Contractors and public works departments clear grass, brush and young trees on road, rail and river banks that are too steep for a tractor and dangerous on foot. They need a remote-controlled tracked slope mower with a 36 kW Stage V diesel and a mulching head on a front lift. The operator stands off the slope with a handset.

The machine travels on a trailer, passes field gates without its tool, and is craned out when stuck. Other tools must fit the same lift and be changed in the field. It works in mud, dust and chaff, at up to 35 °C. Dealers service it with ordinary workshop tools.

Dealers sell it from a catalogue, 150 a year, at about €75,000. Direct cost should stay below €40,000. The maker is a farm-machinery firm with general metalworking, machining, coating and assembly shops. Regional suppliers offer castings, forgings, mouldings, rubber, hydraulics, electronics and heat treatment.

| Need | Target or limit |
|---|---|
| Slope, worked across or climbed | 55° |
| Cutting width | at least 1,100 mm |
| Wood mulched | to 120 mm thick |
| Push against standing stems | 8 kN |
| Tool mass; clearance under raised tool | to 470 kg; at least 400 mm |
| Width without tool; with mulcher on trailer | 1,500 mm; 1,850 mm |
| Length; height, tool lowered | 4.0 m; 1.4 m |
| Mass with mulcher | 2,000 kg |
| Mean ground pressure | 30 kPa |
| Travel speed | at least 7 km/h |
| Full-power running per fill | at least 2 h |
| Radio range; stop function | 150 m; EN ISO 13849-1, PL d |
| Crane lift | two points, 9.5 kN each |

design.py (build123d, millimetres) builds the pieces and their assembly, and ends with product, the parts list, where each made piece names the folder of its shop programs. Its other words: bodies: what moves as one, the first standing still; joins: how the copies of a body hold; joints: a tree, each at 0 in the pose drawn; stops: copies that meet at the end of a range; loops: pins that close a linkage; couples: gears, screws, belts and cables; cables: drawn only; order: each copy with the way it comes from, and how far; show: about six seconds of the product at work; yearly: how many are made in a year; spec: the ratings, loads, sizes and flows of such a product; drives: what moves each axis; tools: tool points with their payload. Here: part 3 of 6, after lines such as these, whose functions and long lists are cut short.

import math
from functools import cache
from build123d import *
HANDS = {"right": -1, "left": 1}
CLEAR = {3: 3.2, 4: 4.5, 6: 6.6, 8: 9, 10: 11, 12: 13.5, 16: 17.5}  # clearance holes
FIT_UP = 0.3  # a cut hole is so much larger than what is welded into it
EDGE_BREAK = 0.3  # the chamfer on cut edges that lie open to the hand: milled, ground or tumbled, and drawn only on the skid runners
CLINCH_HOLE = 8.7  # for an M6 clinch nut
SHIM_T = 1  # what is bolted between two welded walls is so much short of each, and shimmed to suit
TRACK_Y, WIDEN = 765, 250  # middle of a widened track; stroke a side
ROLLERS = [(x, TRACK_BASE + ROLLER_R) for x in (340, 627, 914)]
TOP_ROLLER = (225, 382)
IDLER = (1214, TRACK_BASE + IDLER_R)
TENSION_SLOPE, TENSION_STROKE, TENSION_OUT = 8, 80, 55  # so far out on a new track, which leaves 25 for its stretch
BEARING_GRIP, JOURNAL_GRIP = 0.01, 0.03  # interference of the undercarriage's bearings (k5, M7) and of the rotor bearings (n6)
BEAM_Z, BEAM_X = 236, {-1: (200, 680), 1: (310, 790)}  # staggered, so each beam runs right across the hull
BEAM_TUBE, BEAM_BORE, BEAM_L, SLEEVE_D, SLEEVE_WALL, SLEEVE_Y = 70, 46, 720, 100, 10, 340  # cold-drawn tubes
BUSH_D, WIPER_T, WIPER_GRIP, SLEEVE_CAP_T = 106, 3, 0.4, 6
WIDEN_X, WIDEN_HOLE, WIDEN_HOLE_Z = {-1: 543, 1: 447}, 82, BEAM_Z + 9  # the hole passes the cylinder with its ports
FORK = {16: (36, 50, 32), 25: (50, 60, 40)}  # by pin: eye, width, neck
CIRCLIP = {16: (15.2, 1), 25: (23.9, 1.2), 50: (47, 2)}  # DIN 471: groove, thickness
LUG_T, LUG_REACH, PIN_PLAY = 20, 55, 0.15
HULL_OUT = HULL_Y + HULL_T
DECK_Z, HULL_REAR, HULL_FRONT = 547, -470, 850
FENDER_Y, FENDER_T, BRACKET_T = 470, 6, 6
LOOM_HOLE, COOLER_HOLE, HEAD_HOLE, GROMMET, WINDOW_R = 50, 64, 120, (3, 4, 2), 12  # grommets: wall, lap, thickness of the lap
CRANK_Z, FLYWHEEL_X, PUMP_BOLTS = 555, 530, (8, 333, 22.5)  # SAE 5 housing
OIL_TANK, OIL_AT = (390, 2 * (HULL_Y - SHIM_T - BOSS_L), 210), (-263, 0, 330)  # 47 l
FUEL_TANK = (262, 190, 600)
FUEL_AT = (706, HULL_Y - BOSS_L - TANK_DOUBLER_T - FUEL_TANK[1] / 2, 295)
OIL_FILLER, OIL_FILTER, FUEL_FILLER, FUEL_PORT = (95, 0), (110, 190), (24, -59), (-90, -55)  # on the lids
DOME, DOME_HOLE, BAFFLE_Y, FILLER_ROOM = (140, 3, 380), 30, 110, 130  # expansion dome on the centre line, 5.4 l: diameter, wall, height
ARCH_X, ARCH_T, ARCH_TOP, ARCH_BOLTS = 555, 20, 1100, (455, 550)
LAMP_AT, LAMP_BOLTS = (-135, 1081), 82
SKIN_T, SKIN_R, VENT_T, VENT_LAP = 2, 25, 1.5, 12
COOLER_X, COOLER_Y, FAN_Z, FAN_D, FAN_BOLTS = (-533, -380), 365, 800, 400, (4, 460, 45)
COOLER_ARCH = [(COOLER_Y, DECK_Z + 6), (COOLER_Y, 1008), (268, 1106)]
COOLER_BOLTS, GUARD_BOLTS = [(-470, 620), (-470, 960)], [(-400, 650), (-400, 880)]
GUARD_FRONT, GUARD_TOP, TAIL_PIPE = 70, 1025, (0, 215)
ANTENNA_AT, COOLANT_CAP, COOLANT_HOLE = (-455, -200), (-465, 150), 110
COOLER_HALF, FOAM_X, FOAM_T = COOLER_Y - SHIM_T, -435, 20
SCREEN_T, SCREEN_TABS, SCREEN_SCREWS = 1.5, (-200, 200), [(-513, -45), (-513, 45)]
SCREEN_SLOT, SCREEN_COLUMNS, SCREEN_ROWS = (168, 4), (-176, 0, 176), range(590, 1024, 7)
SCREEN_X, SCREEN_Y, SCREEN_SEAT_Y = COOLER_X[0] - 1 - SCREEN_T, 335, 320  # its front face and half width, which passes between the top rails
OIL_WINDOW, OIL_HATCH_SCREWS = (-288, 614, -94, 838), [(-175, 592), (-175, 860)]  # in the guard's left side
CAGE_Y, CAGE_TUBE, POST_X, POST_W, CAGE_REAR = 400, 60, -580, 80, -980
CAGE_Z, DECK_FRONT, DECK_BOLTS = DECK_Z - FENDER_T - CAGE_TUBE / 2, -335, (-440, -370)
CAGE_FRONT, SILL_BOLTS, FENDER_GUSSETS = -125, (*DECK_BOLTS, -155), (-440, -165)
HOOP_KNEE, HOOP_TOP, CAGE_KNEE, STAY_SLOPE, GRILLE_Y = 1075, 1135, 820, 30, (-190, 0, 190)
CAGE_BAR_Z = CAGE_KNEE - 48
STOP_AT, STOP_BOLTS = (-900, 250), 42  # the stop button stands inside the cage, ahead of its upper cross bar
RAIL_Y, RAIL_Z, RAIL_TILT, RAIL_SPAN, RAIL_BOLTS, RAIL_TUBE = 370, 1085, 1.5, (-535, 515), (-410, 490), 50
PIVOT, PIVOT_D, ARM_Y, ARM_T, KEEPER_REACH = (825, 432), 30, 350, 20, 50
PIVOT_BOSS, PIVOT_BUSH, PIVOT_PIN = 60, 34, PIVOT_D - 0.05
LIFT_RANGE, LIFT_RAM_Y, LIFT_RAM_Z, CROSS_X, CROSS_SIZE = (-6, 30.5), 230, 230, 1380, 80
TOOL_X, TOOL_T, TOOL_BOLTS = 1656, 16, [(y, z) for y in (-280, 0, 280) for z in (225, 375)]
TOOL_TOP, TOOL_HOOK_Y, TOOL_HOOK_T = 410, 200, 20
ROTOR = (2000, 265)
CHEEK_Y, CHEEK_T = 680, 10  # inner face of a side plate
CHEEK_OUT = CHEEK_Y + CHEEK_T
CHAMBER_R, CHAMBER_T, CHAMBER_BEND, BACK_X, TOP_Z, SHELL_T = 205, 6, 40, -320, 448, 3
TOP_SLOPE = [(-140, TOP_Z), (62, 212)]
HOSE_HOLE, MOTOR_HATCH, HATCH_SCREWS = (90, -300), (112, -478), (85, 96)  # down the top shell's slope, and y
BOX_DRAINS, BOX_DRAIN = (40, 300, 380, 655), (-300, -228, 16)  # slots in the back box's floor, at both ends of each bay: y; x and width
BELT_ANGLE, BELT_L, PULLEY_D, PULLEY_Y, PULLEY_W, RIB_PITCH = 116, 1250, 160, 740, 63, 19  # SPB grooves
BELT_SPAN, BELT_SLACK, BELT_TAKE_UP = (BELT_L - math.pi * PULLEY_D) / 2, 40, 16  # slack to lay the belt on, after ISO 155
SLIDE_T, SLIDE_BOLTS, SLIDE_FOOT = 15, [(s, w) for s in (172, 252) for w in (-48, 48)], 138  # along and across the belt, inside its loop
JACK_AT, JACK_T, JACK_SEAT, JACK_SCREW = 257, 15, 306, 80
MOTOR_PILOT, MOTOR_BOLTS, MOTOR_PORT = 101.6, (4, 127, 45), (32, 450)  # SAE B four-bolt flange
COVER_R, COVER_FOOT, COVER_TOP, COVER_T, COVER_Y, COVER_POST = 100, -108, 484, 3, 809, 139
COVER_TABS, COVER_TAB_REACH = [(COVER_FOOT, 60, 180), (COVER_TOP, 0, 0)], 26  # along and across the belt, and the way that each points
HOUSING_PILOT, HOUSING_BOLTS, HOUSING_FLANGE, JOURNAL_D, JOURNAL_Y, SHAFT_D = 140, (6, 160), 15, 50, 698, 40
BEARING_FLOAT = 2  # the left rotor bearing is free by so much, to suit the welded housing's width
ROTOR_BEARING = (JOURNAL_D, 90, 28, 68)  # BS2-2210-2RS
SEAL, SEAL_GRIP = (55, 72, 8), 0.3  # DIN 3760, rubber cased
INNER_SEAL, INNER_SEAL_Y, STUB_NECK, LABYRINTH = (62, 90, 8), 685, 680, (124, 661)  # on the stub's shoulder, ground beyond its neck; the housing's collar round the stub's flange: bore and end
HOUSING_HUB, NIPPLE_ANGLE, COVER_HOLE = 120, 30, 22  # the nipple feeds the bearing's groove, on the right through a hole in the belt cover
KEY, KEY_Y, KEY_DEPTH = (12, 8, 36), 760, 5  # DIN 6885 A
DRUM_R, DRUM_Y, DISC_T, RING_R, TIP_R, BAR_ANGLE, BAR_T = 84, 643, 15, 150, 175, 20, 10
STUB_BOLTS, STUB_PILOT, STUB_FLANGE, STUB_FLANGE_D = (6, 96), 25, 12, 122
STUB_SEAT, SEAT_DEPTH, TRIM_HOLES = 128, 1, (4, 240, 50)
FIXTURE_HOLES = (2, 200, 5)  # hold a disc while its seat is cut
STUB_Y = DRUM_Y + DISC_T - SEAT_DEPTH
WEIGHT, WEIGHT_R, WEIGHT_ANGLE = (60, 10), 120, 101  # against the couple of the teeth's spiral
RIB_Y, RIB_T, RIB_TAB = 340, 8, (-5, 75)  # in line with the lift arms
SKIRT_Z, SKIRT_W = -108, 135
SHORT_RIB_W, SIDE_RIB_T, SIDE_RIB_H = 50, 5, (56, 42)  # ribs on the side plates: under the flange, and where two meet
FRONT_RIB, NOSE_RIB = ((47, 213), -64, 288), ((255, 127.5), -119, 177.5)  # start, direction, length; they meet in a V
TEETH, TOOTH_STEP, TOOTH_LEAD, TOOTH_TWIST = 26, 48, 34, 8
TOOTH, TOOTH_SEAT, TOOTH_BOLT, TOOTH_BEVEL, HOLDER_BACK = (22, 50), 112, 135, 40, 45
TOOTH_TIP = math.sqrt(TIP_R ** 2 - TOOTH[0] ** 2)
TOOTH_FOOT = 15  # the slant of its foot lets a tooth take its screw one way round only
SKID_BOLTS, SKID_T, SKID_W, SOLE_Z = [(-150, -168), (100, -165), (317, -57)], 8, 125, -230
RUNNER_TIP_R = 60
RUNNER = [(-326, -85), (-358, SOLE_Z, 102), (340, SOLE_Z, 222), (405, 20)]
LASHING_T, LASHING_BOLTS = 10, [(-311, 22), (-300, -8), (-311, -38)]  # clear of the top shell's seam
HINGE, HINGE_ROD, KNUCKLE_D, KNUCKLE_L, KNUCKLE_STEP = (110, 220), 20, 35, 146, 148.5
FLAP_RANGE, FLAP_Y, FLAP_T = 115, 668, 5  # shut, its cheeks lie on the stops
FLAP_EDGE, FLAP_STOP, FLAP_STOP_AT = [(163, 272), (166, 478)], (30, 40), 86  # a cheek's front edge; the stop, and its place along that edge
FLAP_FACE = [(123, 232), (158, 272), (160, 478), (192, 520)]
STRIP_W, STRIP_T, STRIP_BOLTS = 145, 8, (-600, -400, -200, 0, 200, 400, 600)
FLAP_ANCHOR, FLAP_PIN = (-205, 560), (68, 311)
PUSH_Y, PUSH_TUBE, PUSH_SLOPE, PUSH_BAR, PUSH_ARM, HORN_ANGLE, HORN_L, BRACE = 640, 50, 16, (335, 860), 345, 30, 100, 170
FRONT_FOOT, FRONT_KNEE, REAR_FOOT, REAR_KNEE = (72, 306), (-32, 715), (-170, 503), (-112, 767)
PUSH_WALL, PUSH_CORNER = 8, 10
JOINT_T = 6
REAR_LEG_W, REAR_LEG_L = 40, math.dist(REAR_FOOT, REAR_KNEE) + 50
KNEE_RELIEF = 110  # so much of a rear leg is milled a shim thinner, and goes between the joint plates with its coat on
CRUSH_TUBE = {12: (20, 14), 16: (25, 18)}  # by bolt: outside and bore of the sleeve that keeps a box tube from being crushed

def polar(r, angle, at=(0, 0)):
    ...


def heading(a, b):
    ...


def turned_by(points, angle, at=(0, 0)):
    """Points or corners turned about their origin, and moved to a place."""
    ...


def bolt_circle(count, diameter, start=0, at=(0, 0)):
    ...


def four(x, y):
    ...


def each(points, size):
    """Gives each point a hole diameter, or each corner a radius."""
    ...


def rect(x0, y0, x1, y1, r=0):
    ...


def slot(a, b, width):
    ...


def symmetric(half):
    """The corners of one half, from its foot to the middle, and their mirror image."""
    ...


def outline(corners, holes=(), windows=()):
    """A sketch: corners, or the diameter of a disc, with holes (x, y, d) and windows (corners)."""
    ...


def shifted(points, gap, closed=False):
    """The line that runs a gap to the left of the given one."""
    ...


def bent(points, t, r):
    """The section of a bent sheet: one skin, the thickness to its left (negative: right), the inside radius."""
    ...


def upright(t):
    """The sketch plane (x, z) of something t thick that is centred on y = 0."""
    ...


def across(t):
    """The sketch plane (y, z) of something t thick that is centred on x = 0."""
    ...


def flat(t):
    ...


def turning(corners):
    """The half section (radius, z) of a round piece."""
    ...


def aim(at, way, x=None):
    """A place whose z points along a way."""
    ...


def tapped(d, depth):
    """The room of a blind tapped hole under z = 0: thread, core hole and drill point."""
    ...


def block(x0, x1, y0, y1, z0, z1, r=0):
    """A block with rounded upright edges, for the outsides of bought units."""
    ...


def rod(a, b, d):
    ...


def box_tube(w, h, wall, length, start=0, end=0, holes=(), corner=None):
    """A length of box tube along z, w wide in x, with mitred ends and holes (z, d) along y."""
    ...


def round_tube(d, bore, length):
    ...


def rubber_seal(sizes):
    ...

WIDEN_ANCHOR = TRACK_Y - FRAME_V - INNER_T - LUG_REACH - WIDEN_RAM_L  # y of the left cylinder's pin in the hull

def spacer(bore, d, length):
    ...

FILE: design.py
def make_cooler():
    x0, x1 = COOLER_X[0] + 13, COOLER_X[1] - 30
    with BuildPart() as cooler:
        add([block(x0 + 10, x1 - 5, -300, 300, 580, 1030), *(block(x0, x1, *sorted((s * 270, s * COOLER_HALF)), 575, 990, 4) for s in (-1, 1)), block(x0, x1, -240, 240, 1030, 1085, 10), rod((*COOLANT_CAP, 1085), (*COOLANT_CAP, 1103), 56)])  # core, side tanks, header, cap
        add([block(x0 + 10, x0 + 14, -265, 265, z, z + 14) for z in range(595, 1010, 24)], mode=Mode.SUBTRACT)  # air ways
        add([rod((x, s * COOLER_HALF, z), (x, s * (COOLER_HALF - 18), z), 8) for x, z in COOLER_BOLTS for s in (-1, 1)], mode=Mode.SUBTRACT)
    return cooler.part


def make_upper_cooler_seal():
    """Foam between cooler and housing, so that all the fan's air passes the core."""
    (side, _), knee, roof = COOLER_ARCH
    half = [(240, 1085), (240, 1030), (300, 1030), (300, 990), (side, 990), (*knee, 10), (*roof, 10)]
    notch = [(ANTENNA_AT[1] + y, z) for y, z in ((3, roof[1]), (3, 1093), (-3, 1093), (-3, roof[1]))]  # for the antenna's lead
    with BuildPart() as seal:
        extrude(Plane.YZ * outline([*half, *notch, *symmetric(half)[len(half):]]), FOAM_T)
    return seal.part


def make_lower_cooler_seal():
    side, floor = COOLER_ARCH[0]
    with BuildPart() as seal:
        extrude(Plane.YZ * outline(symmetric([(side, floor), (side, 575), (270, 575), (270, 580)])), FOAM_T)
        extrude(Plane.YZ * outline(rect(-313, floor, -303, floor + 16)), FOAM_T, mode=Mode.SUBTRACT)  # for the stop button's lead
    return seal.part


def make_chaff_screen():
    (side, floor), (_, knee), (corner, roof) = COOLER_ARCH
    x, top, lip, tab = SCREEN_X, roof + 4, 80, SCREEN_TABS[1]
    half = [(tab - 30, floor), (tab - 30, floor - 6), (tab + 30, floor - 6), (tab + 30, floor), (298, floor), (298, floor + 18, 4), (SCREEN_Y, floor + 18, 4), (SCREEN_Y, knee + side + 4 - SCREEN_Y),
            (corner, roof), (lip + 3, roof), (lip + 3, roof - 6), (lip, roof - 6), (lip, top + 10)]
    slots = [rect(y - SCREEN_SLOT[0] / 2, z, y + SCREEN_SLOT[0] / 2, z + SCREEN_SLOT[1]) for y in SCREEN_COLUMNS for z in SCREEN_ROWS]
    with BuildPart() as screen:
        extrude(upright(2 * side) * bent([(x, floor - 6), (x, top), (SCREEN_SCREWS[0][0] + 12, top)], SCREEN_T, SCREEN_T), 2 * side)
        extrude(Plane.YZ.offset(x - 5) * outline(symmetric(half), windows=slots), 50, mode=Mode.INTERSECT)
        extrude([Plane.XY.offset(top) * outline(CLEAR[6]).moved(Pos(*p)) for p in SCREEN_SCREWS], SCREEN_T, mode=Mode.SUBTRACT)
    return screen.part


def make_screen_seat():
    """An angle under the cooler's bolts, which shuts the gap beside the chaff screen and bears its edge; z from between the bolts."""
    (x, low), (_, high) = COOLER_BOLTS
    y, length = COOLER_Y + 4, high - low + 130
    with BuildPart() as seat:
        extrude(flat(length) * bent([(SCREEN_X + SCREEN_T, SCREEN_SEAT_Y), (SCREEN_X + SCREEN_T, y), (x + 20, y)], SCREEN_T, 1), length)
        extrude([Plane.XZ.offset(-y) * outline(CLEAR[8]).moved(Pos(x, s * (high - low) / 2)) for s in (-1, 1)], -SCREEN_T, mode=Mode.SUBTRACT)
    return seat.part


def make_fan_motor():
    """z forward from the shroud."""
    with BuildPart() as motor:
        add(rod((0, 0, 42), (0, 0, 130), 85))
        for angle in range(FAN_BOLTS[2], 360, 360 // FAN_BOLTS[0]):
            r = FAN_BOLTS[1] / 2
            extrude(Rot(0, 0, angle) * (upright(24) * outline([(30, 46), (r - 20, 46), (r - 20, 0), (r + 13, 0), (r + 13, 5), (r - 14, 5), (r - 14, 52), (30, 52)])), 24)
        wires = [(r, 47) for r in range(48, 214, 11)] + [(212, z) for z in (6, 16, 26, 36)]
        revolve([turning(rect(r - 1.5, z - 1.5, r + 1.5, z + 1.5)) for r, z in wires], Axis.Z)
        add([rod((*p, 0), (*p, 5), CLEAR[6]) for p in bolt_circle(*FAN_BOLTS)], mode=Mode.SUBTRACT)
    return motor.part


def make_fan():
    with BuildPart() as fan:
        add(rod((0, 0, -15), (0, 0, 41.5), 120))
        for k in range(7):
            extrude(Rot(0, 0, 360 * k / 7) * Pos(0, 0, 10) * Rot(28, 0, 0) * outline([(45, -24), (FAN_D / 2 - 5, -45, 12), (FAN_D / 2 - 5, 45, 12), (45, 24)]), 3)
    return fan.part


def make_fan_guard():
    y, rear, knee = COOLER_Y + 4, COOLER_X[1] + 2, 930
    columns = range(int(rear) + 22, GUARD_FRONT - 70, 68)
    slots = [rect(x, z, x + 58, z + 8) for x in columns for z in range(590, knee - 25, 24) if z > 575 + 0.39 * (x + 178)]
    right = [outline(c) for c in slots]
    left = [*(outline(c) for c in slots if not OIL_WINDOW[0] <= c[0][0] < OIL_WINDOW[2]), outline(rect(*OIL_WINDOW, 15)), *(outline(CLINCH_HOLE).moved(Pos(*p)) for p in OIL_HATCH_SCREWS)]
    with BuildPart() as guard:
        extrude(Plane.YZ.offset(rear - 37) * bent(symmetric([(y, 565), (y, knee), (295, GUARD_TOP)]), -SKIN_T, 10), GUARD_FRONT - rear + 37)
        cuts = [rect(rear - 50, knee - 20, rear, 1100), [(-120, 565), (-120, 500), (100, 500), (100, 650)]]
        extrude([upright(1000) * outline(c) for c in cuts] + [upright(1000) * outline(CLEAR[6]).moved(Pos(*p)) for p in GUARD_BOLTS], 1000, mode=Mode.SUBTRACT)
        extrude([Plane.XZ.offset(y) * cut for cut in right] + [Plane.XZ.offset(-y - SKIN_T) * cut for cut in left], SKIN_T, mode=Mode.SUBTRACT)
        filler = OIL_AT[0] + OIL_FILLER[0]
        top = [outline(rect(x, k - 4, x + 58, k + 4)) for x in columns[:-1] for k in range(-264, 265, 33) if abs(k) > FILLER_ROOM / 2 + 10 or abs(x + 29 - filler) > FILLER_ROOM / 2 + 35]
        top += [outline(70).moved(Pos(*TAIL_PIPE)), outline(FILLER_ROOM).moved(Pos(filler, 0))]  # over the oil filler
        extrude([Plane.XY.offset(GUARD_TOP) * cut for cut in top], SKIN_T, mode=Mode.SUBTRACT)
    return guard.part


def make_oil_hatch():
    """Gives the oil filter."""
    x0, z0, x1, z1 = OIL_WINDOW
    slots = [rect(x, z, x + 58, z + 8) for x in range(x0, x1, 68) for z in range(z0, z1, 24)]
    with BuildPart() as hatch:
        extrude(upright(SKIN_T) * outline(rect(x0 - 9, z0 - 35, x1 + 9, z1 + 35, 8), each(OIL_HATCH_SCREWS, CLEAR[6]), slots), SKIN_T)
    return hatch.part


CAGE_TOP = CAGE_Z + CAGE_TUBE / 2
HOOP_CORNER = HOOP_TOP - HOOP_KNEE
STAY_RUN = POST_X - POST_W / 2 - CAGE_REAR


def make_cage_sill():
    start = CAGE_REAR - CAGE_TUBE / 2
    return box_tube(CAGE_TUBE, CAGE_TUBE, 3, CAGE_FRONT - start, holes=[(x - start, CRUSH_TUBE[12][0] + 0.25) for x in SILL_BOLTS])


def make_sill_sleeve():
    return round_tube(*CRUSH_TUBE[12], CAGE_TUBE)


def make_cage_cross_bar():
    return box_tube(CAGE_TUBE, CAGE_TUBE, 3, 2 * CAGE_Y - CAGE_TUBE)


def make_hoop_post():
    return box_tube(CAGE_TUBE, POST_W, 3, HOOP_KNEE - CAGE_TOP, end=-22.5)


def make_hoop_corner():
    return box_tube(CAGE_TUBE, POST_W, 3, HOOP_CORNER * math.sqrt(2), 22.5, -22.5)


def make_hoop_top():
    return box_tube(CAGE_TUBE, POST_W, 3, 2 * (CAGE_Y - HOOP_CORNER), 22.5, -22.5)


def make_cage_post():
    return box_tube(CAGE_TUBE, CAGE_TUBE, 3, CAGE_KNEE - CAGE_TOP, end=-(90 - STAY_SLOPE) / 2)


def make_cage_stay():
    return box_tube(CAGE_TUBE, CAGE_TUBE, 3, STAY_RUN / math.cos(math.radians(STAY_SLOPE)), (90 - STAY_SLOPE) / 2, -STAY_SLOPE)


def make_grille_bar():
    return box_tube(40, 40, 3, HOOP_TOP - CAGE_TUBE / 2 - CAGE_TOP)


def make_cage_plate():
    y = CAGE_Y - CAGE_TUBE / 2
    with BuildPart() as plate:
        extrude(across(BRACKET_T) * outline(rect(-y, CAGE_TOP, y, 660)), BRACKET_T)
    return plate.part


def make_stop_bracket():
    root = CAGE_REAR + CAGE_TUBE / 2 - STOP_AT[0]
    with BuildPart() as bracket:
        extrude(outline([(root, -58), (40, -58, 12), (40, 58, 12), (root, 58)], [(0, -STOP_BOLTS, 6), (0, STOP_BOLTS, 6), (0, 0, 20)]), -BRACKET_T)
    return bracket.part


def make_top_rail():
    return box_tube(RAIL_TUBE, RAIL_TUBE, 3, RAIL_SPAN[1] - RAIL_SPAN[0], holes=[(x - RAIL_SPAN[0], CRUSH_TUBE[12][0] + 0.25) for x in RAIL_BOLTS])


def make_rail_sleeve():
    return round_tube(*CRUSH_TUBE[12], RAIL_TUBE)


def rail_bracket(reach):
    """Its root lies at x = reach from the tapped hole."""
    with BuildPart() as bracket:
        extrude(outline([(-25, -25, 12), (reach, -25), (reach, 25), (-25, 25, 12)], [(0, 0, 12)]), -15)
    return bracket.part

def make_rear_rail_bracket():
    return rail_bracket(RAIL_BOLTS[0] - POST_X - POST_W / 2 - 0.1)


def make_front_rail_bracket():
    return rail_bracket(ARCH_X - ARCH_T / 2 - RAIL_BOLTS[1])


def make_clamping_lever():
    with BuildPart() as lever:
        revolve(turning([(0, -63), (6, -63, -0.6), (6, 0), (13, 0), (13, 26, -3), (0, 26)]), Axis.Z)
        add(rod((4, 0, 17), (108, 0, 58), 11))
    return lever.part


# ---------------------------------------------------------------- Lift
KEEPER_BOLT = polar(KEEPER_REACH, -50, PIVOT)


def make_lift_arm():
    x, z = PIVOT
    end = TOOL_X - TOOL_T
    rim = [(x - 75, z + 8, 45), (990, 160, 70), (end, 160), (end, 400), (1530, 296, 80), (1075, 292, 60), (x + 5, z + 75, 45)]
    with BuildPart() as arm:
        extrude(upright(ARM_T) * outline(rim, [(x, z, PIVOT_D + 0.3), (*KEEPER_BOLT, 10)]), ARM_T)
    return arm.part


def make_lift_cross_member():
    return box_tube(CROSS_SIZE, CROSS_SIZE, 6, 2 * ARM_Y - ARM_T)


def make_arm_gusset():
    """Lies flat along an arm, back from the cross member, against the head's side load."""
    with BuildPart() as gusset:
        extrude(flat(15) * outline([(0, 0), (0, 65), (-40, 65), (-330, 12), (-330, 0)]), 15)
    return gusset.part


def tool_face(rim, hole, slots=()):
    """The face that carrier and head share, with two windows."""
    return outline(rim, each(TOOL_BOLTS, hole), [*(rect(s * 140 - 95, 235, s * 140 + 95, 365, 25) for s in (-1, 1)), *slots])


def make_tool_plate():
    seat, top = (TOOL_HOOK_T + 0.6) / 2, TOOL_TOP + 15
    notch = [(TOOL_HOOK_Y + seat + 20, top), (TOOL_HOOK_Y + seat, TOOL_TOP), (TOOL_HOOK_Y - seat, TOOL_TOP), (TOOL_HOOK_Y - seat - 20, top)]  # picks up a hook of the head, and centres it
    with BuildPart() as plate:
        extrude(Plane.YZ * tool_face(symmetric([(385, 150, 12), (385, top, 12), *notch]), CLEAR[16]), -TOOL_T)
    return plate.part


def make_pivot_pin():
    with BuildPart() as pin:
        revolve(turning([(0, -62), (PIVOT_PIN / 2, -62, -1.5), (PIVOT_PIN / 2, 0, -0.5), (0, 0)]), Axis.Z)
        add(tapped(12, 24), mode=Mode.SUBTRACT)
    return pin.part


def make_pin_keeper():
    with BuildPart() as keeper:
        extrude(upright(6) * outline([(-24, -28, 21), (KEEPER_REACH + 16, -14, 12), (KEEPER_REACH + 16, 14, 12), (-24, 28, 21)], [(0, 0, CLEAR[12]), (KEEPER_REACH, 0, CLEAR[10])]), 6)
    return keeper.part


# ---------------------------------------------------------------- Head
MOTOR = polar(BELT_SPAN, BELT_ANGLE)
COVER_SCREWS = [polar(COVER_TAB_REACH, angle, (s, w)) for s, w, angle in COVER_TABS]
SLOPE_ANGLE = heading(*TOP_SLOPE)
SLOPE = Plane((TOP_SLOPE[0][0], 0, TOP_SLOPE[0][1]), x_dir=(polar(1, SLOPE_ANGLE)[0], 0, polar(1, SLOPE_ANGLE)[1]), z_dir=(polar(1, SLOPE_ANGLE + 90)[0], 0, polar(1, SLOPE_ANGLE + 90)[1])).offset(SHELL_T)
CHAMBER_LINE = [(-CHAMBER_R, -130), (-CHAMBER_R, 85), (-85, CHAMBER_R), (HINGE[0] - 15.1, CHAMBER_R)]
SHELL_LINE = [(-CHAMBER_R - CHAMBER_T, -80), (BACK_X - 1, -80), (BACK_X - 1, 160), (-240, TOP_Z), *TOP_SLOPE]
LIP_ANGLE = heading(*FLAP_FACE[2:])
LIP_BOLT = polar(-20, LIP_ANGLE, FLAP_FACE[3])
LIP = Pos(LIP_BOLT[0], 0, LIP_BOLT[1]) * Rot(0, -LIP_ANGLE, 0)  # on the flap's lip: x outward along it, z through the plate
NIPPLE_Y = JOURNAL_Y + ROTOR_BEARING[2] / 2 - BEARING_FLOAT / 2
HOUSING_NIPPLE = aim((*polar(HOUSING_HUB / 2, NIPPLE_ANGLE), NIPPLE_Y - CHEEK_OUT), (*polar(1, NIPPLE_ANGLE), 0), (0, 0, 1))
COVER_HOLE_AT = aim((COVER_R / math.tan(math.radians(NIPPLE_ANGLE + 180 - BELT_ANGLE)), COVER_R - COVER_T, NIPPLE_Y - CHEEK_OUT), (0, 1, 0))


def side_plate(driven):
    rim = [(-345, -90, 10), (-225, -90, 10), (-215, -175, 20), (-150, -195, 40), (125, -195, 80), (305, -135, 60), (362, -73, 40), (366, 55, 15), (262, 154, 150), (150, 215, 30), (125, 255, 22), (62, 262, 20), (-128, 478, 30), (-255, 478, 30), (-345, 170, 30)]
    holes = [(0, 0, HOUSING_PILOT), (*HINGE, HINGE_ROD + 0.5), *each(bolt_circle(*HOUSING_BOLTS), 10), *each(SKID_BOLTS, CLEAR[12]), *each(LASHING_BOLTS, 10)]
    with BuildPart() as plate:
        extrude(upright(CHEEK_T) * outline(rim, holes), CHEEK_T)
        if driven:
            cuts = [outline(turned_by(rect(BELT_SPAN - 60 - BELT_SLACK, -62, BELT_SPAN + 60 + BELT_TAKE_UP, 62, 18), BELT_ANGLE)), *(outline(d).moved(Pos(x, z)) for x, z, d in turned_by(each(SLIDE_BOLTS, 10) + each(COVER_SCREWS, 8), BELT_ANGLE))]
            extrude([upright(CHEEK_T) * cut for cut in cuts], CHEEK_T, mode=Mode.SUBTRACT)
    return plate.part


def make_drive_side_plate():
    return side_plate(True)


def make_left_side_plate():
    return side_plate(False)


def make_rotor_shell():
    with BuildPart() as shell:
        extrude(upright(2 * CHEEK_Y) * bent(CHAMBER_LINE, CHAMBER_T, CHAMBER_BEND), 2 * CHEEK_Y)
        add([block(HINGE[0] - 22, HINGE[0], (k - 0.52) * KNUCKLE_STEP - 20 * (k == -4), (k + 0.52) * KNUCKLE_STEP + 20 * (k == 4), CHAMBER_R, CHAMBER_R + CHAMBER_T) for k in range(-4, 5, 2)], mode=Mode.SUBTRACT)  # round the flap's knuckles
        add([rod((-CHAMBER_R, y, SKIRT_Z), (-CHAMBER_R - CHAMBER_T, y, SKIRT_Z), CLEAR[8]) for y in STRIP_BOLTS], mode=Mode.SUBTRACT)
        add([Rot(0, turn, 0) * block(-CHAMBER_R - 10, 4 - CHAMBER_R, y - 8, y + 8, z - 25, z + 25) for y in (-RIB_Y, 0, RIB_Y) for turn, z in ((0, -48), (45, 0))], mode=Mode.SUBTRACT)  # the ribs are welded through these slots
    return shell.part


def bulkhead_rib(crown):
    """Ties the mount plate, which its tab enters, to the rotor's shell."""
    (x, _, _), (_, knee, _), *_ = shifted(CHAMBER_LINE, CHAMBER_T + 0.1)
    (back, floor), (_, bend) = SHELL_LINE[1:3]
    tab = [(back, RIB_TAB[1]), (back - 15, RIB_TAB[1]), (back - 15, RIB_TAB[0]), (back, RIB_TAB[0])]
    rim = [(back, floor, -10), (x, floor), (x, knee, CHAMBER_BEND + CHAMBER_T), (x + 190 - knee, 190), *crown, (back, bend, 9), *tab]
    with BuildPart() as plate:
        extrude(upright(RIB_T) * outline(rim), RIB_T)
    return plate.part


def make_box_rib():
    return bulkhead_rib([polar(32, heading(*SHELL_LINE[2:4]), SHELL_LINE[2])])


def make_middle_rib():
    """Runs up under the flap cylinder's anchor."""
    return bulkhead_rib([(FLAP_ANCHOR[0] + 45, TOP_Z), (*SHELL_LINE[3], -8)])


def rib_slots(z):
    """For the ribs' tabs; z is the height of the rotor's axis."""
    return [rect(y - RIB_T / 2 - FIT_UP, z + RIB_TAB[0] - FIT_UP, y + RIB_T / 2 + FIT_UP, z + RIB_TAB[1] + FIT_UP) for y in (-RIB_Y, 0, RIB_Y)]


def hatch_screws():
    return turned_by(four(*HATCH_SCREWS), 0, MOTOR_HATCH)


def make_top_shell():
    s, y = MOTOR_HATCH
    with BuildPart() as shell:
        extrude(upright(2 * CHEEK_Y) * bent(SHELL_LINE, SHELL_T, 8), 2 * CHEEK_Y)
        cuts = [outline(HEAD_HOLE).moved(Pos(*HOSE_HOLE)), outline(rect(s - 72, y - 88, s + 72, y + 88, 15)), *(outline(CLINCH_HOLE).moved(Pos(*p)) for p in hatch_screws())]
        extrude([SLOPE * cut for cut in cuts], -SHELL_T, mode=Mode.SUBTRACT)
        extrude([Plane.YZ.offset(SHELL_LINE[1][0]) * outline(cut) for cut in rib_slots(0)], -SHELL_T, mode=Mode.SUBTRACT)
        drains = [slot((BOX_DRAIN[0], side * at), (BOX_DRAIN[1], side * at), BOX_DRAIN[2]) for at in BOX_DRAINS for side in (-1, 1)]  # the coated box is waxed inside through them
        extrude([Plane.XY.offset(SHELL_LINE[1][1]) * outline(drain) for drain in drains], -SHELL_T, mode=Mode.SUBTRACT)
    return shell.part


def make_motor_hatch():
    with BuildPart() as hatch:
        extrude(outline(each(four(HATCH_SCREWS[0] + 12, HATCH_SCREWS[1] + 10), 10), each(four(*HATCH_SCREWS), CLEAR[6])), SKIN_T)
    return hatch.part


def make_mount_plate():
    slots = [rect(y - 10, ROTOR[1] + RIB_TAB[0] - 0.1, y + 10, ROTOR[1] + RIB_TAB[1] + 0.1, 5) for y in (-RIB_Y, 0, RIB_Y)]  # welded full on both sides of the ribs' tabs
    with BuildPart() as plate:
        extrude(Plane.YZ * tool_face(rect(-385, 195, 385, TOOL_TOP, 12), 16, slots), 20)
    return plate.part


def make_tool_hook():
    """Hangs the head on the tool plate, with the bolt holes in line; the origin is the mount plate's upper rear edge."""
    throat = -TOOL_T - 1
    with BuildPart() as hook:
        extrude(upright(TOOL_HOOK_T) * outline([(20, 0), (20, 14), (12, 32, 8), (-42, 32, 18), (-42, -22, 4), (throat - 12, -22), (throat, -6), (throat, 0)]), TOOL_HOOK_T)
    return hook.part


def make_rear_skirt():
    """Hangs behind the rotor, down to the skids' soles, against what the teeth throw."""
    with BuildPart() as skirt:
        extrude(outline(rect(-18, 3 - CHEEK_Y, SKIRT_W - 18, CHEEK_Y - 3, 6), [(0, y, CLEAR[8]) for y in STRIP_BOLTS]), -STRIP_T)
    return skirt.part


def make_counter_blade():
    with BuildPart() as blade:
        extrude(flat(2 * CHEEK_Y - 60) * outline(rect(-10, -10, 10, 10)), 2 * CHEEK_Y - 60)
    return blade.part


def make_anti_wrap_ring():
    with BuildPart() as ring:
        extrude(upright(20) * outline(336, [(0, 0, 296)]), 20)
    return ring.part


def side_flange(side):
    line = [(-125, 465), (45, 217), (262, 125), (358, 52)]
    nose = Plane((line[2][0], 0, line[2][1]), x_dir=(line[3][0] - line[2][0], 0, line[3][1] - line[2][1]), z_dir=(line[2][1] - line[3][1], 0, line[3][0] - line[2][0]))
    with BuildPart() as flange:
        extrude(Plane.XZ * bent(line, 5, 10), -side * 60)
        extrude(nose * outline([(12, side * 60), (125, side * 8), (125, side * 60)]), 10, both=True, mode=Mode.SUBTRACT)
    return flange.part


def make_right_side_flange():
    return side_flange(-1)


def make_left_side_flange():
    return side_flange(1)


def side_rib(corners):
    """Stands on z = 0 along x."""
    with BuildPart() as plate:
        extrude(upright(SIDE_RIB_T) * outline(corners), SIDE_RIB_T)
    return plate.part


def make_long_rib():
    return side_rib([(0, 0), (190, 0), (190, 10), (0, SIDE_RIB_H[0])])


def make_front_rib():
    length = FRONT_RIB[2]
    return side_rib([(0, 0), (length, 0), (length, 8), (length - 20, SIDE_RIB_H[1]), (0, SIDE_RIB_H[0])])


def make_nose_rib():
    return side_rib([(0, 0), (NOSE_RIB[2], 0), (NOSE_RIB[2], SIDE_RIB_H[1]), (0, SIDE_RIB_H[0])])


def make_rear_rib():
    return side_rib([(0, 0), (125, 0), (125, 6), (62, 32, 8), (0, 16)])


def make_short_rib():
    """Runs over the skid, and down behind the belt cover."""
    with BuildPart() as strip:
        extrude(upright(SHORT_RIB_W) * bent([(-342, -78), (-177, -78), (-133, -126)], 5, 10), SHORT_RIB_W)
    return strip.part


def make_lashing_plate():
    with BuildPart() as plate:
        extrude(upright(LASHING_T) * outline([(-425, -30, 14), (-345, -58, 10), (-285, -58, 8), (-285, 42, 8), (-385, 42, 20)], [*each(LASHING_BOLTS, CLEAR[10]), (-380, -5, 30)]), LASHING_T)
    return plate.part


def skid_runner(side, dressed=True):
    """The outer corner of its tip is rounded, and its cut edges are dressed."""
    x, z = RUNNER[-1]
    tip, edge = Plane(Pos(x, 0, z) * Rot(0, -heading(*RUNNER[2:]), 0)), side * SKID_W / 2
    corner = outline(rect(-RUNNER_TIP_R, edge - side * RUNNER_TIP_R, 5, edge + side * 5)) - outline(2 * RUNNER_TIP_R).moved(Pos(-RUNNER_TIP_R, edge - side * RUNNER_TIP_R))
    with BuildPart() as runner:
        extrude(upright(SKID_W) * bent(RUNNER, SKID_T, None), SKID_W)
        extrude(tip * corner, 2 * SKID_T, both=True, mode=Mode.SUBTRACT)
        if dressed:
            cut = runner.faces().filter_by(lambda face: face.area / face.outer_wire().length < SKID_T / 2)
            chamfer([edge for face in cut for edge in face.edges() if abs(edge.length - SKID_T) > 0.01], EDGE_BREAK)
    return runner.part


def make_skid_runner():
    return skid_runner(-1)


def make_left_skid_runner():
    return skid_runner(1)


def make_skid_web():
    sole = [(x, z, *p[2:]) for (x, z, _), p in zip(shifted(RUNNER, SKID_T + 0.1), RUNNER)]
    top = [(290, 22, 80), (215, -20, 80), (95, -125, 120), (-20, -175, 80), (-130, -140, 40), (-200, -102, 30), (-310, -102)]
    with BuildPart() as web:
        extrude(upright(SKID_T) * outline(sole + top, [*each(SKID_BOLTS, CLEAR[12]), (282, -22, 46), (215, -88, 56), (158, -128, 44), (-200, -152, 40), (-270, -140, 44)]), SKID_T)
    return web.part


def skid_gusset(height):
    with BuildPart() as gusset:
        extrude(across(5) * outline([(0, 0), (100, 0), (100, 8), (8, height), (0, height)]), 5)
    return gusset.part


def make_skid_gusset():
    return skid_gusset(78)


def make_front_skid_gusset():
    return skid_gusset(140)


def make_push_bar_ear():
    fx, fz = FRONT_FOOT
    foot = [p[:2] for p in shifted([(-215, TOP_Z), TOP_SLOPE[0], polar(-35, SLOPE_ANGLE, TOP_SLOPE[1])], SHELL_T)]
    with BuildPart() as ear:
        extrude(upright(JOINT_T) * outline([*foot, (fx + 34, fz - 12, 22), (fx + 22, fz + 36, 22), (25, 352, 40), (-108, 535, 35), (-200, 532, 25)], each([FRONT_FOOT, REAR_FOOT, (REAR_FOOT[0] + 48, REAR_FOOT[1])], CLEAR[16])), JOINT_T)
    return ear.part


def make_flap_anchor():
    x, z = FLAP_ANCHOR
    foot = [p[:2] for p in shifted([polar(70, heading(SHELL_LINE[3], SHELL_LINE[2]), SHELL_LINE[3]), SHELL_LINE[3], (x + 40, TOP_Z)], SHELL_T)]
    with BuildPart() as lug:
        extrude(upright(LUG_T) * outline([*foot, (x + 40, foot[-1][1] + 12), (x - 3, z - 42, 14), (x + 27, z - 8, 14), (x + 8, z + 30, 18), (x - 42, z + 8, 20), (x - 72, TOP_Z, 40)], [(x, z, 16)]), LUG_T)
    return lug.part


# ---- Rotor
def make_drum_tube():
    return round_tube(2 * DRUM_R, 2 * DRUM_R - 16, 2 * DRUM_Y)


def drum_disc(seat):
    with BuildPart() as disc:
        extrude(outline(2 * RING_R, [(0, 0, STUB_PILOT), *each(bolt_circle(*STUB_BOLTS), 12), *each(bolt_circle(*TRIM_HOLES), 18), *each(bolt_circle(*FIXTURE_HOLES), CLEAR[6])]), DISC_T)
        if seat:
            extrude(Plane.XY.offset(DISC_T) * outline(STUB_SEAT), -SEAT_DEPTH, mode=Mode.SUBTRACT)
    return disc.part


def make_drum_disc():
    """The stub's seat and pilot are cut in the welded drum, true to its tube."""
    return drum_disc(True)


def make_balance_weight():
    """Cut to its mass and welded at its angle as the balancing machine shows, in two planes to G 16; drawn where the teeth alone ask for it."""
    with BuildPart() as weight:
        extrude(outline(WEIGHT[0]), WEIGHT[1])
    return weight.part


def make_drum_bar():
    with BuildPart() as bar:
        extrude(flat(BAR_T) * outline(rect(DRUM_R, -DRUM_Y, RING_R + 2, DRUM_Y)), BAR_T)
    return bar.part


def make_limiter_ring():
    with BuildPart() as ring:
        extrude(upright(6) * outline(2 * RING_R, [(0, 0, 2 * DRUM_R + FIT_UP)]), 6)
        split(bisect_by=Plane.XY.offset((BAR_T + FIT_UP) / 2))
    return ring.part


def make_tooth_holder():
    """x the way it cuts, z outward from the rotor's axis."""
    root, rise = TOOTH_SEAT - 0.4, math.tan(math.radians(TOOTH_FOOT))
    with BuildPart() as holder:
        extrude(upright(25) * outline([(-58, 40), (34, 40), (34, 85, 10), (TOOTH[0] + 4, root + (TOOTH[0] + 4) * rise, 3), (0, root), (0, 153, 3), (-HOLDER_BACK, 151, 4), (-HOLDER_BACK, 108, 10), (-58, 80, 10)]), 25)
        extrude(upright(25) * outline(2 * DRUM_R + FIT_UP), 25, mode=Mode.SUBTRACT)
        add(rod((-HOLDER_BACK, 0, TOOTH_BOLT), (0, 0, TOOTH_BOLT), 16.5), mode=Mode.SUBTRACT)
    return holder.part


def make_tooth():
    """It lies on its cutting face, x outward from the rotor's axis."""
    t, w = TOOTH
    with BuildPart() as tooth:
        extrude(upright(w) * outline([(TOOTH_SEAT + t * math.tan(math.radians(TOOTH_FOOT)), 0), (TOOTH_TIP, 0), (TOOTH_TIP - t * math.tan(math.radians(TOOTH_BEVEL)), t), (TOOTH_SEAT, t)]), w)
        extrude(outline(16).moved(Pos(TOOTH_BOLT, 0)), t, mode=Mode.SUBTRACT)
    return tooth.part


def stub(driven):
    """z outward, as y in the head. The pulley clamps the right bearing; a DIN 471 circlip holds the left one."""
    face, shoulder, rim, land = STUB_Y, JOURNAL_Y - BEARING_FLOAT * (not driven), STUB_FLANGE_D / 2, INNER_SEAL[0] / 2
    pilot, journal, seat, (groove, clip) = STUB_PILOT / 2 - 0.02, (JOURNAL_D + JOURNAL_GRIP) / 2, shoulder + ROTOR_BEARING[2], CIRCLIP[JOURNAL_D]
    if driven:
        nose = [(journal, seat - 0.5, -1), (SHAFT_D / 2, seat - 0.5), (SHAFT_D / 2, PULLEY_Y + 42, -1), (0, PULLEY_Y + 42)]
    else:
        nose = [(journal, seat), (groove / 2, seat), (groove / 2, seat + clip + 0.15), (journal, seat + clip + 0.15), (journal, seat + 7, -1), (0, seat + 7)]
    with BuildPart() as shaft:
        revolve(turning([(0, face - 12), (pilot, face - 12, -1), (pilot, face), (rim, face), (rim, face + STUB_FLANGE, -1), (land + 1, face + STUB_FLANGE, 3), (land + 1, STUB_NECK), (land, STUB_NECK), (land, shoulder, -1.5), (journal, shoulder), *nose]), Axis.Z)
        extrude([Plane.XY.offset(face) * outline(CLEAR[12]).moved(Pos(*p)) for p in bolt_circle(*STUB_BOLTS)], STUB_FLANGE, mode=Mode.SUBTRACT)
        if driven:
            add([key_room(), Pos(0, 0, nose[-1][1]) * tapped(12, 24)], mode=Mode.SUBTRACT)
    return shaft.part


def key_room():
    w, h, length = KEY
    return Solid.extrude(Plane.YZ.offset(SHAFT_D / 2 - KEY_DEPTH) * outline(rect(-w / 2, KEY_Y - length / 2, w / 2, KEY_Y + length / 2, w / 2)), (h, 0, 0))


def make_drive_stub():
    return stub(True)


def make_left_stub():
    return stub(False)


def make_key():
    with BuildPart() as key:
        add(key_room())
    return key.part


def make_bearing_housing():
    """z outward from the side plate. Toward the rotor: a DIN 472 groove, the inner seal's seat, and a collar that runs 1 off the stub's flange as a labyrinth."""
    r, seat, pilot, hub = ROTOR_BEARING[1] / 2, JOURNAL_Y - CHEEK_OUT, HOUSING_PILOT / 2 - 0.2, HOUSING_HUB / 2
    floor, mouth, collar, end = seat + ROTOR_BEARING[2], INNER_SEAL_Y - 1 - CHEEK_OUT, LABYRINTH[0] / 2, LABYRINTH[1] - CHEEK_OUT
    outside = [(pilot, end, -1), (pilot, 0), (92, 0), (92, HOUSING_FLANGE, -1), (hub, HOUSING_FLANGE, 3), (hub, floor + 10, -2)]
    inside = [(SEAL[1] / 2, floor + 10, -1), (SEAL[1] / 2, floor), (r, floor), (r, seat), (r + 1.75, seat), (r + 1.75, seat - 3.15), (r, seat - 3.15), (r, mouth, -1), (collar, mouth), (collar, end, -1)]
    with BuildPart() as housing:
        revolve(turning(outside + inside), Axis.Z)
        extrude([outline(CLEAR[10]).moved(Pos(*p)) for p in bolt_circle(*HOUSING_BOLTS)], HOUSING_FLANGE, mode=Mode.SUBTRACT)
        add(HOUSING_NIPPLE * rod((0, 0, 0), (0, 0, r - hub - 1), 6), mode=Mode.SUBTRACT)
    return housing.part


def make_shaft_seal():
    return rubber_seal(SEAL)


def make_end_cap_seal():
    r, wide = (SEAL[1] + SEAL_GRIP) / 2, SEAL[2]
    with BuildPart() as cap:
        revolve(turning([(r - 3, 0), (r, 0, -0.5), (r, wide), (0, wide), (0, wide - 1.5), (r - 3, wide - 1.5)]), Axis.Z)
    return cap.part


def make_seal_sleeve():
    return spacer(SHAFT_D + 0.1, SEAL[0], PULLEY_Y - JOURNAL_Y - ROTOR_BEARING[2])


def make_end_washer():
    with BuildPart() as washer:
        extrude(outline(60, [(0, 0, CLEAR[12])]), 8)
    return washer.part


def make_pulley():
    """Three SPB grooves; z as y in the head."""
    rim, mid, bore = PULLEY_D / 2 + 3.5, PULLEY_Y + PULLEY_W / 2, SHAFT_D / 2 + 0.01
    grooves = [p for k in (-1, 0, 1) for z in [mid + k * RIB_PITCH] for p in ((rim, z - 8.2), (rim - 18, z - 2.2), (rim - 18, z + 2.2), (rim, z + 8.2))]
    with BuildPart() as pulley:
        revolve(turning([(bore, PULLEY_Y, -1), (rim, PULLEY_Y), *grooves, (rim, PULLEY_Y + PULLEY_W), (52, PULLEY_Y + PULLEY_W), (50, PULLEY_Y + 43), (bore, PULLEY_Y + 43)]), Axis.Z)
        add(block(0, SHAFT_D / 2 + 3.3, -KEY[0] / 2, KEY[0] / 2, PULLEY_Y, PULLEY_Y + 43), mode=Mode.SUBTRACT)
    return pulley.part


def make_belt():
    """Three ribs under one band, round pulleys at x = 0 and BELT_SPAN."""
    rim, half = PULLEY_D / 2 + 3.5, 1.5 * RIB_PITCH - 1
    ribs = [p for k in (-1, 0, 1) for z in [k * RIB_PITCH] for p in ((rim + 1, z - 8.2), (rim, z - 8.2), (rim - 12, z - 4.2), (rim - 12, z + 4.2), (rim, z + 8.2), (rim + 1, z + 8.2))]
    section = Plane.YZ * outline([(rim + 4, -half), (rim + 1, -half), *ribs, (rim + 1, half), (rim + 4, half)])
    with BuildPart() as belt:
        for place in (Pos(), Pos(BELT_SPAN, 0) * Rot(0, 0, 180)):
            add([place * Solid.revolve(section, 180, Axis.Z), place * Solid.extrude(section, (BELT_SPAN, 0, 0))])
    return belt.part


def make_motor_slide():
    """x along the belt from the rotor's axis; forked round the cover's post and the jack screw."""
    half = [(JACK_SEAT, -27, 6), (SLIDE_FOOT, -27, 6), (SLIDE_FOOT, -80, 10), (BELT_SPAN + 44, -80, 12), (BELT_SPAN + 66, -58, 20)]
    rim = [*half, *((x, -y, r) for x, y, r in reversed(half))]
    with BuildPart() as slide:
        extrude(flat(SLIDE_T) * outline(rim, [(BELT_SPAN, 0, MOTOR_PILOT + 0.4), *each(bolt_circle(*MOTOR_BOLTS, (BELT_SPAN, 0)), 12)], [slot((s - BELT_TAKE_UP, w), (s + BELT_SLACK, w), CLEAR[10]) for s, w in SLIDE_BOLTS]), SLIDE_T)
    return slide.part


def make_rotor_motor():
    """z outward, as y in the head; its nose carries the belt's pull."""
    with BuildPart() as motor:
        revolve(turning([(0, 470), (49, 470, -6), (49, CHEEK_OUT), (MOTOR_PILOT / 2, CHEEK_OUT), (MOTOR_PILOT / 2, CHEEK_OUT + 14), (42, CHEEK_OUT + 20), (42, PULLEY_Y - 8), (0, PULLEY_Y - 8)]), Axis.Z)
        extrude(Plane.XY.offset(CHEEK_OUT) * outline(each(four(58, 58), 14), each(bolt_circle(*MOTOR_BOLTS), CLEAR[12])), -16)
        add([rod((0, s * MOTOR_PORT[0], MOTOR_PORT[1]), (0, s * MOTOR_PORT[0], 490), 38) for s in (-1, 1)])  # main ports
    return motor.part


def make_motor_shaft():
    with BuildPart() as shaft:
        revolve(turning([(0, PULLEY_Y - 7.5), (26, PULLEY_Y - 7.5), (26, PULLEY_Y), (SHAFT_D / 2, PULLEY_Y), (SHAFT_D / 2, PULLEY_Y + 42, -1), (6, PULLEY_Y + 42), (6, PULLEY_Y + 16), (0, PULLEY_Y + 16)]), Axis.Z)
        add(key_room(), mode=Mode.SUBTRACT)
    return shaft.part


def make_jack_block():
    with BuildPart() as jack:
        extrude(across(JACK_T) * outline([(-20, 0), (20, 0), (20, 28, 8), (-20, 28, 8)], [(0, 14, 12)]), JACK_T)
    return jack.part


def make_cover_post():
    with BuildPart() as post:
        revolve(turning([(0, CHEEK_OUT - COVER_Y), (12, CHEEK_OUT - COVER_Y), (12, 0, -1), (0, 0)]), Axis.Z)
        add(tapped(12, 26), mode=Mode.SUBTRACT)
    return post.part


def make_belt_cover_wall():
    with BuildPart() as wall:
        extrude(bent([(COVER_FOOT, -COVER_R), (COVER_TOP, -COVER_R), (COVER_TOP, COVER_R), (COVER_FOOT, COVER_R)], COVER_T, COVER_R - COVER_T - 8), COVER_Y + COVER_T - CHEEK_OUT)
        fillet(wall.edges().filter_by(Axis.Y).group_by(Axis.X)[0].group_by(Axis.Z)[-1], 5 + COVER_T)  # to the face's fold
        add(COVER_HOLE_AT * rod((0, 0, 0), (0, 0, COVER_T), COVER_HOLE), mode=Mode.SUBTRACT)  # for the grease gun
    return wall.part


def make_belt_cover_face():
    half, top, deep = COVER_R - COVER_T - 0.2, COVER_TOP - COVER_T - 0.2, COVER_Y - CHEEK_OUT
    with BuildPart() as face:
        extrude(upright(2 * half) * bent([(COVER_FOOT + COVER_T, -deep), (COVER_FOOT + COVER_T, 0), (top, 0)], COVER_T, 5), 2 * half)
        extrude(flat(3 * deep) * outline([(COVER_FOOT - 5, -half), (top, -half, half - 8), (top, half, half - 8), (COVER_FOOT - 5, half)], [(COVER_POST, 0, CLEAR[12])]), 3 * deep, mode=Mode.INTERSECT)
    return face.part


def make_cover_tab():
    """Welded to the cover at x = 0."""
    with BuildPart() as tab:
        extrude(outline([(0, -11), (COVER_TAB_REACH + 11, -11, 11), (COVER_TAB_REACH + 11, 11, 11), (0, 11)], [(COVER_TAB_REACH, 0, CLEAR[8])]), COVER_T)
    return tab.part


# ---- Flap
def make_knuckle():
    return round_tube(KNUCKLE_D, HINGE_ROD + 1, KNUCKLE_L)


def make_hinge_rod():
    half = CHEEK_OUT + 0.5
    with BuildPart() as pin:
        extrude(flat(2 * half) * outline(HINGE_ROD), 2 * half)
        add([aim((0, 0, s * half), (0, 0, s)) * tapped(12, 26) for s in (-1, 1)], mode=Mode.SUBTRACT)
    return pin.part


def make_flap():
    root = Pos(FLAP_FACE[0][0], 0, FLAP_FACE[0][1]) * Rot(0, -heading(*FLAP_FACE[:2]), 0)
    with BuildPart() as flap:
        extrude(upright(2 * FLAP_Y) * bent(FLAP_FACE, FLAP_T, 8), 2 * FLAP_Y)
        add([root * block(-5, 5, k * KNUCKLE_STEP - KNUCKLE_L / 2 - 2, k * KNUCKLE_STEP + KNUCKLE_L / 2 + 2, -5, 10) for k in (-3, -1, 1, 3)], mode=Mode.SUBTRACT)  # round the fixed knuckles
        add([LIP * rod((0, y, 0), (0, y, FLAP_T), CLEAR[8]) for y in STRIP_BOLTS], mode=Mode.SUBTRACT)
    return flap.part


def make_flap_cheek():
    with BuildPart() as cheek:
        extrude(upright(FLAP_T) * outline([(128, 243, 3), (140, 243), (*FLAP_EDGE[0], 20), FLAP_EDGE[1], (176, 505, 8), (160, 530, 10), (132, 495, 20)]), FLAP_T)
    return cheek.part


def make_flap_stop():
    d, length = FLAP_STOP
    with BuildPart() as stop:
        revolve(turning([(0, 0), (d / 2, 0), (d / 2, length, -2), (0, length)]), Axis.Z)
    return stop.part


def make_flap_lug():
    x, z = FLAP_PIN
    back = [p[:2] for p in shifted([polar(d, heading(*FLAP_FACE[1:3]), FLAP_FACE[1]) for d in (14, 140)], FLAP_T)]
    with BuildPart() as lug:
        extrude(upright(LUG_T) * outline([*back, (x - 22, z + 12, 19), (x - 22, z - 22, 19)], [(x, z, 16)]), LUG_T)
    return lug.part


def make_flap_strip():
    with BuildPart() as strip:
        extrude(outline(rect(-18, -FLAP_Y + 2, STRIP_W - 18, FLAP_Y - 2, 6), [(0, y, CLEAR[8]) for y in STRIP_BOLTS]), -STRIP_T)
    return strip.part


def make_strip_clamp():
    with BuildPart() as clamp:
        extrude(outline(rect(-15, -FLAP_Y + 20, 15, FLAP_Y - 20, 4), [(0, y, CLEAR[8]) for y in STRIP_BOLTS]), -3)
    return clamp.part


# ---- Push bar
def make_front_leg():
    return box_tube(PUSH_TUBE, PUSH_TUBE, 3, math.dist(FRONT_FOOT, FRONT_KNEE) + 25, holes=[(25, CRUSH_TUBE[16][0] + 0.25)])


def make_rear_leg():
    with BuildPart() as stay:
        add(box_tube(REAR_LEG_W, PUSH_TUBE, 3, REAR_LEG_L, holes=[(z, CRUSH_TUBE[16][0] + 0.25) for z in (25, REAR_LEG_L - 25)]))
        extrude(Plane.XZ.offset(-PUSH_TUBE / 2) * outline(rect(-REAR_LEG_W / 2, REAR_LEG_L - KNEE_RELIEF, REAR_LEG_W / 2, REAR_LEG_L)), SHIM_T, mode=Mode.SUBTRACT)
    return stay.part


def make_leg_sleeve():
    return round_tube(*CRUSH_TUBE[16], PUSH_TUBE)


def make_knee_sleeve():
    return round_tube(*CRUSH_TUBE[16], PUSH_TUBE - SHIM_T)


def make_joint_plate():
    rim = [(-128, 705, 10), (-132, 775, 15), (-98, 842, 12), (0, 805, 90), (62, 812, 10), (78, 755, 10), (18, 722, 50), (8, 655, 12), (-52, 645, 12), (-75, 700, 25)]
    with BuildPart() as plate:
        extrude(upright(JOINT_T) * outline(rim, [(*REAR_KNEE, CLEAR[16]), *each([(-50, 795), (-55, 740), (-22, 680), (35, 778)], 18), *each([(-92, 811), (-110, 724)], 14)]), JOINT_T)
    return plate.part


def make_push_arm():
    return box_tube(PUSH_TUBE, PUSH_TUBE, 3, PUSH_ARM - PUSH_TUBE / 2)


def make_push_bar():
    return box_tube(PUSH_TUBE, PUSH_TUBE, PUSH_WALL, 2 * PUSH_Y + PUSH_TUBE, HORN_ANGLE / 2, -HORN_ANGLE / 2, corner=PUSH_CORNER)


def make_push_horn():
    return box_tube(PUSH_TUBE, PUSH_TUBE, 3, HORN_L, HORN_ANGLE / 2)


def make_horn_cap():
    with BuildPart() as cap:
        extrude(outline(each(four(PUSH_TUBE / 2 - 1, PUSH_TUBE / 2 - 1), 5), [(0, 0, 5)]), 3)
    return cap.part


def make_push_brace():
    return box_tube(40, 40, 3, BRACE * math.sqrt(2), 45, -45)


# ---------------------------------------------------------------- Where each copy goes: (body, place)
HEAD = Pos(ROTOR[0], 0, ROTOR[1])
BELT = HEAD * aim((0, 0, 0), (0, -1, 0), (polar(1, BELT_ANGLE)[0], 0, polar(1, BELT_ANGLE)[1]))  # x along the belt, z outward
MOTOR_AT = BELT * Pos(BELT_SPAN, 0)
PUSH = HEAD * Pos(PUSH_BAR[0], 0, PUSH_BAR[1]) * Rot(0, -PUSH_SLOPE, 0)
FLAP_RAM_AT = HEAD * Pos(FLAP_ANCHOR[0], 0, FLAP_ANCHOR[1]) * Rot(0, -heading(FLAP_ANCHOR, FLAP_PIN), 0)
FLAP_RAM_L = math.dist(FLAP_ANCHOR, FLAP_PIN)
SHUT_EDGE = turned_by([(x - HINGE[0], z - HINGE[1]) for x, z in FLAP_EDGE], -FLAP_RANGE, HINGE)
FLAP_STOP_XZ = turned_by([(FLAP_STOP_AT, -FLAP_STOP[0] / 2)], heading(*SHUT_EDGE), SHUT_EDGE[0])[0]
LIFT_RAM_X = HULL_FRONT + LUG_REACH
LIFT_RAM_L = CROSS_X - CROSS_SIZE / 2 - LUG_REACH - LIFT_RAM_X
ENGINE, FAN = Pos(0, 0, CRANK_Z), aim((COOLER_X[1], 0, FAN_Z), (1, 0, 0))
STOP = Pos(*STOP_AT, CAGE_BAR_Z) * Rot(0, 0, 90)
SKIRT = HEAD * aim((-CHAMBER_R - CHAMBER_T, 0, SKIRT_Z), (1, 0, 0), (0, 0, -1))  # x down the skirt, z through the shell
LAMP = aim((ARCH_X + ARCH_T / 2, *LAMP_AT), (1, 0, 0))

ALONG_X, FLIP, SIDES = Plane.YZ.location, Rot(180, 0, 0), tuple(HANDS.values())
OIL_LID, FUEL_LID = Pos(*OIL_AT) * Pos(0, 0, OIL_TANK[2]), Pos(*FUEL_AT) * Pos(0, 0, FUEL_TANK[2])
TOOTH_AT = [HEAD * Pos(0, (k - (TEETH - 1) / 2) * TOOTH_STEP) * Rot(0, 90 - BAR_ANGLE - 180 * k - TOOTH_LEAD - TOOTH_TWIST * (k // 2), 0) for k in range(TEETH)]
SKID_CURVE = RUNNER[2][0] - (RUNNER[2][2] + SKID_T) * math.tan(math.radians(heading(*RUNNER[2:]) / 2))  # x of the centre of the runner's front curve


def on(body, *places):
    return [(body, place) for place in places]


def both(body, places):
    """Copies on the right and on the left; {} in the body's name stands for the hand."""
    found = [(hand, places(s)) for hand, s in HANDS.items()]
    return [(body.format(hand), place) for hand, some in found for place in (some if isinstance(some, list) else [some])]


def outward(s, xz, y, way=1):
    return aim((xz[0], s * y, xz[1]), (0, s * way, 0))


def track(s, xz=(0, 0), v=0):
    return Pos(xz[0], s * (TRACK_Y + v), xz[1])


def axle(s, xz, v=0, way=1):
    return outward(s, xz, TRACK_Y + v, way)


def slide(s, along=0):
    return track(s, IDLER) * Rot(0, TENSION_SLOPE, 0) * Pos(along, 0)


def widen_ram(s):
    return aim((WIDEN_X[s], s * WIDEN_ANCHOR, BEAM_Z), (0, 0, 1), (0, s, 0))


def sleeve_cap(s, x):
    """Turned so that its breather is at the bottom."""
    return outward(1, (x, BEAM_Z), s * SLEEVE_Y - SLEEVE_CAP_T * (s < 0))


def housing(s):
    """Turned so that its grease nipple points to the rear."""
    return HEAD * outward(s, (0, 0), CHEEK_OUT) * Rot(0, 0, 180)


def lift_ram(s):
    return Pos(LIFT_RAM_X, s * LIFT_RAM_Y, LIFT_RAM_Z)


def pin_at(ram, x, d, way=1):
    return ram * Pos(x, way * FORK[d][1] / 2) * Rot(-90 * way, 0, 0)


def clips(pins, d):
    return [(body, place * Pos(0, 0, -FORK[d][1] - 0.55 - CIRCLIP[d][1])) for body, place in pins]


def pattern(place, points, z=0):
    return [place * Pos(*p, z) for p in points]


def ends(place, z):
    """Two places that face away from each other along a place's z."""
    return [place * Pos(0, 0, z), place * FLIP * Pos(0, 0, z)]


def rollers(body, places):
    return [(body.format(hand, k + 1), place) for hand, s in HANDS.items() for k, xz in enumerate([*ROLLERS, TOP_ROLLER]) for place in places(axle(s, xz))]


def wall(xz):
    return outward(-1, xz, HULL_OUT)


def rail(s, x):
    return Pos(0, s * RAIL_Y, RAIL_Z) * Rot(0, RAIL_TILT, 0) * Pos(x, 0)
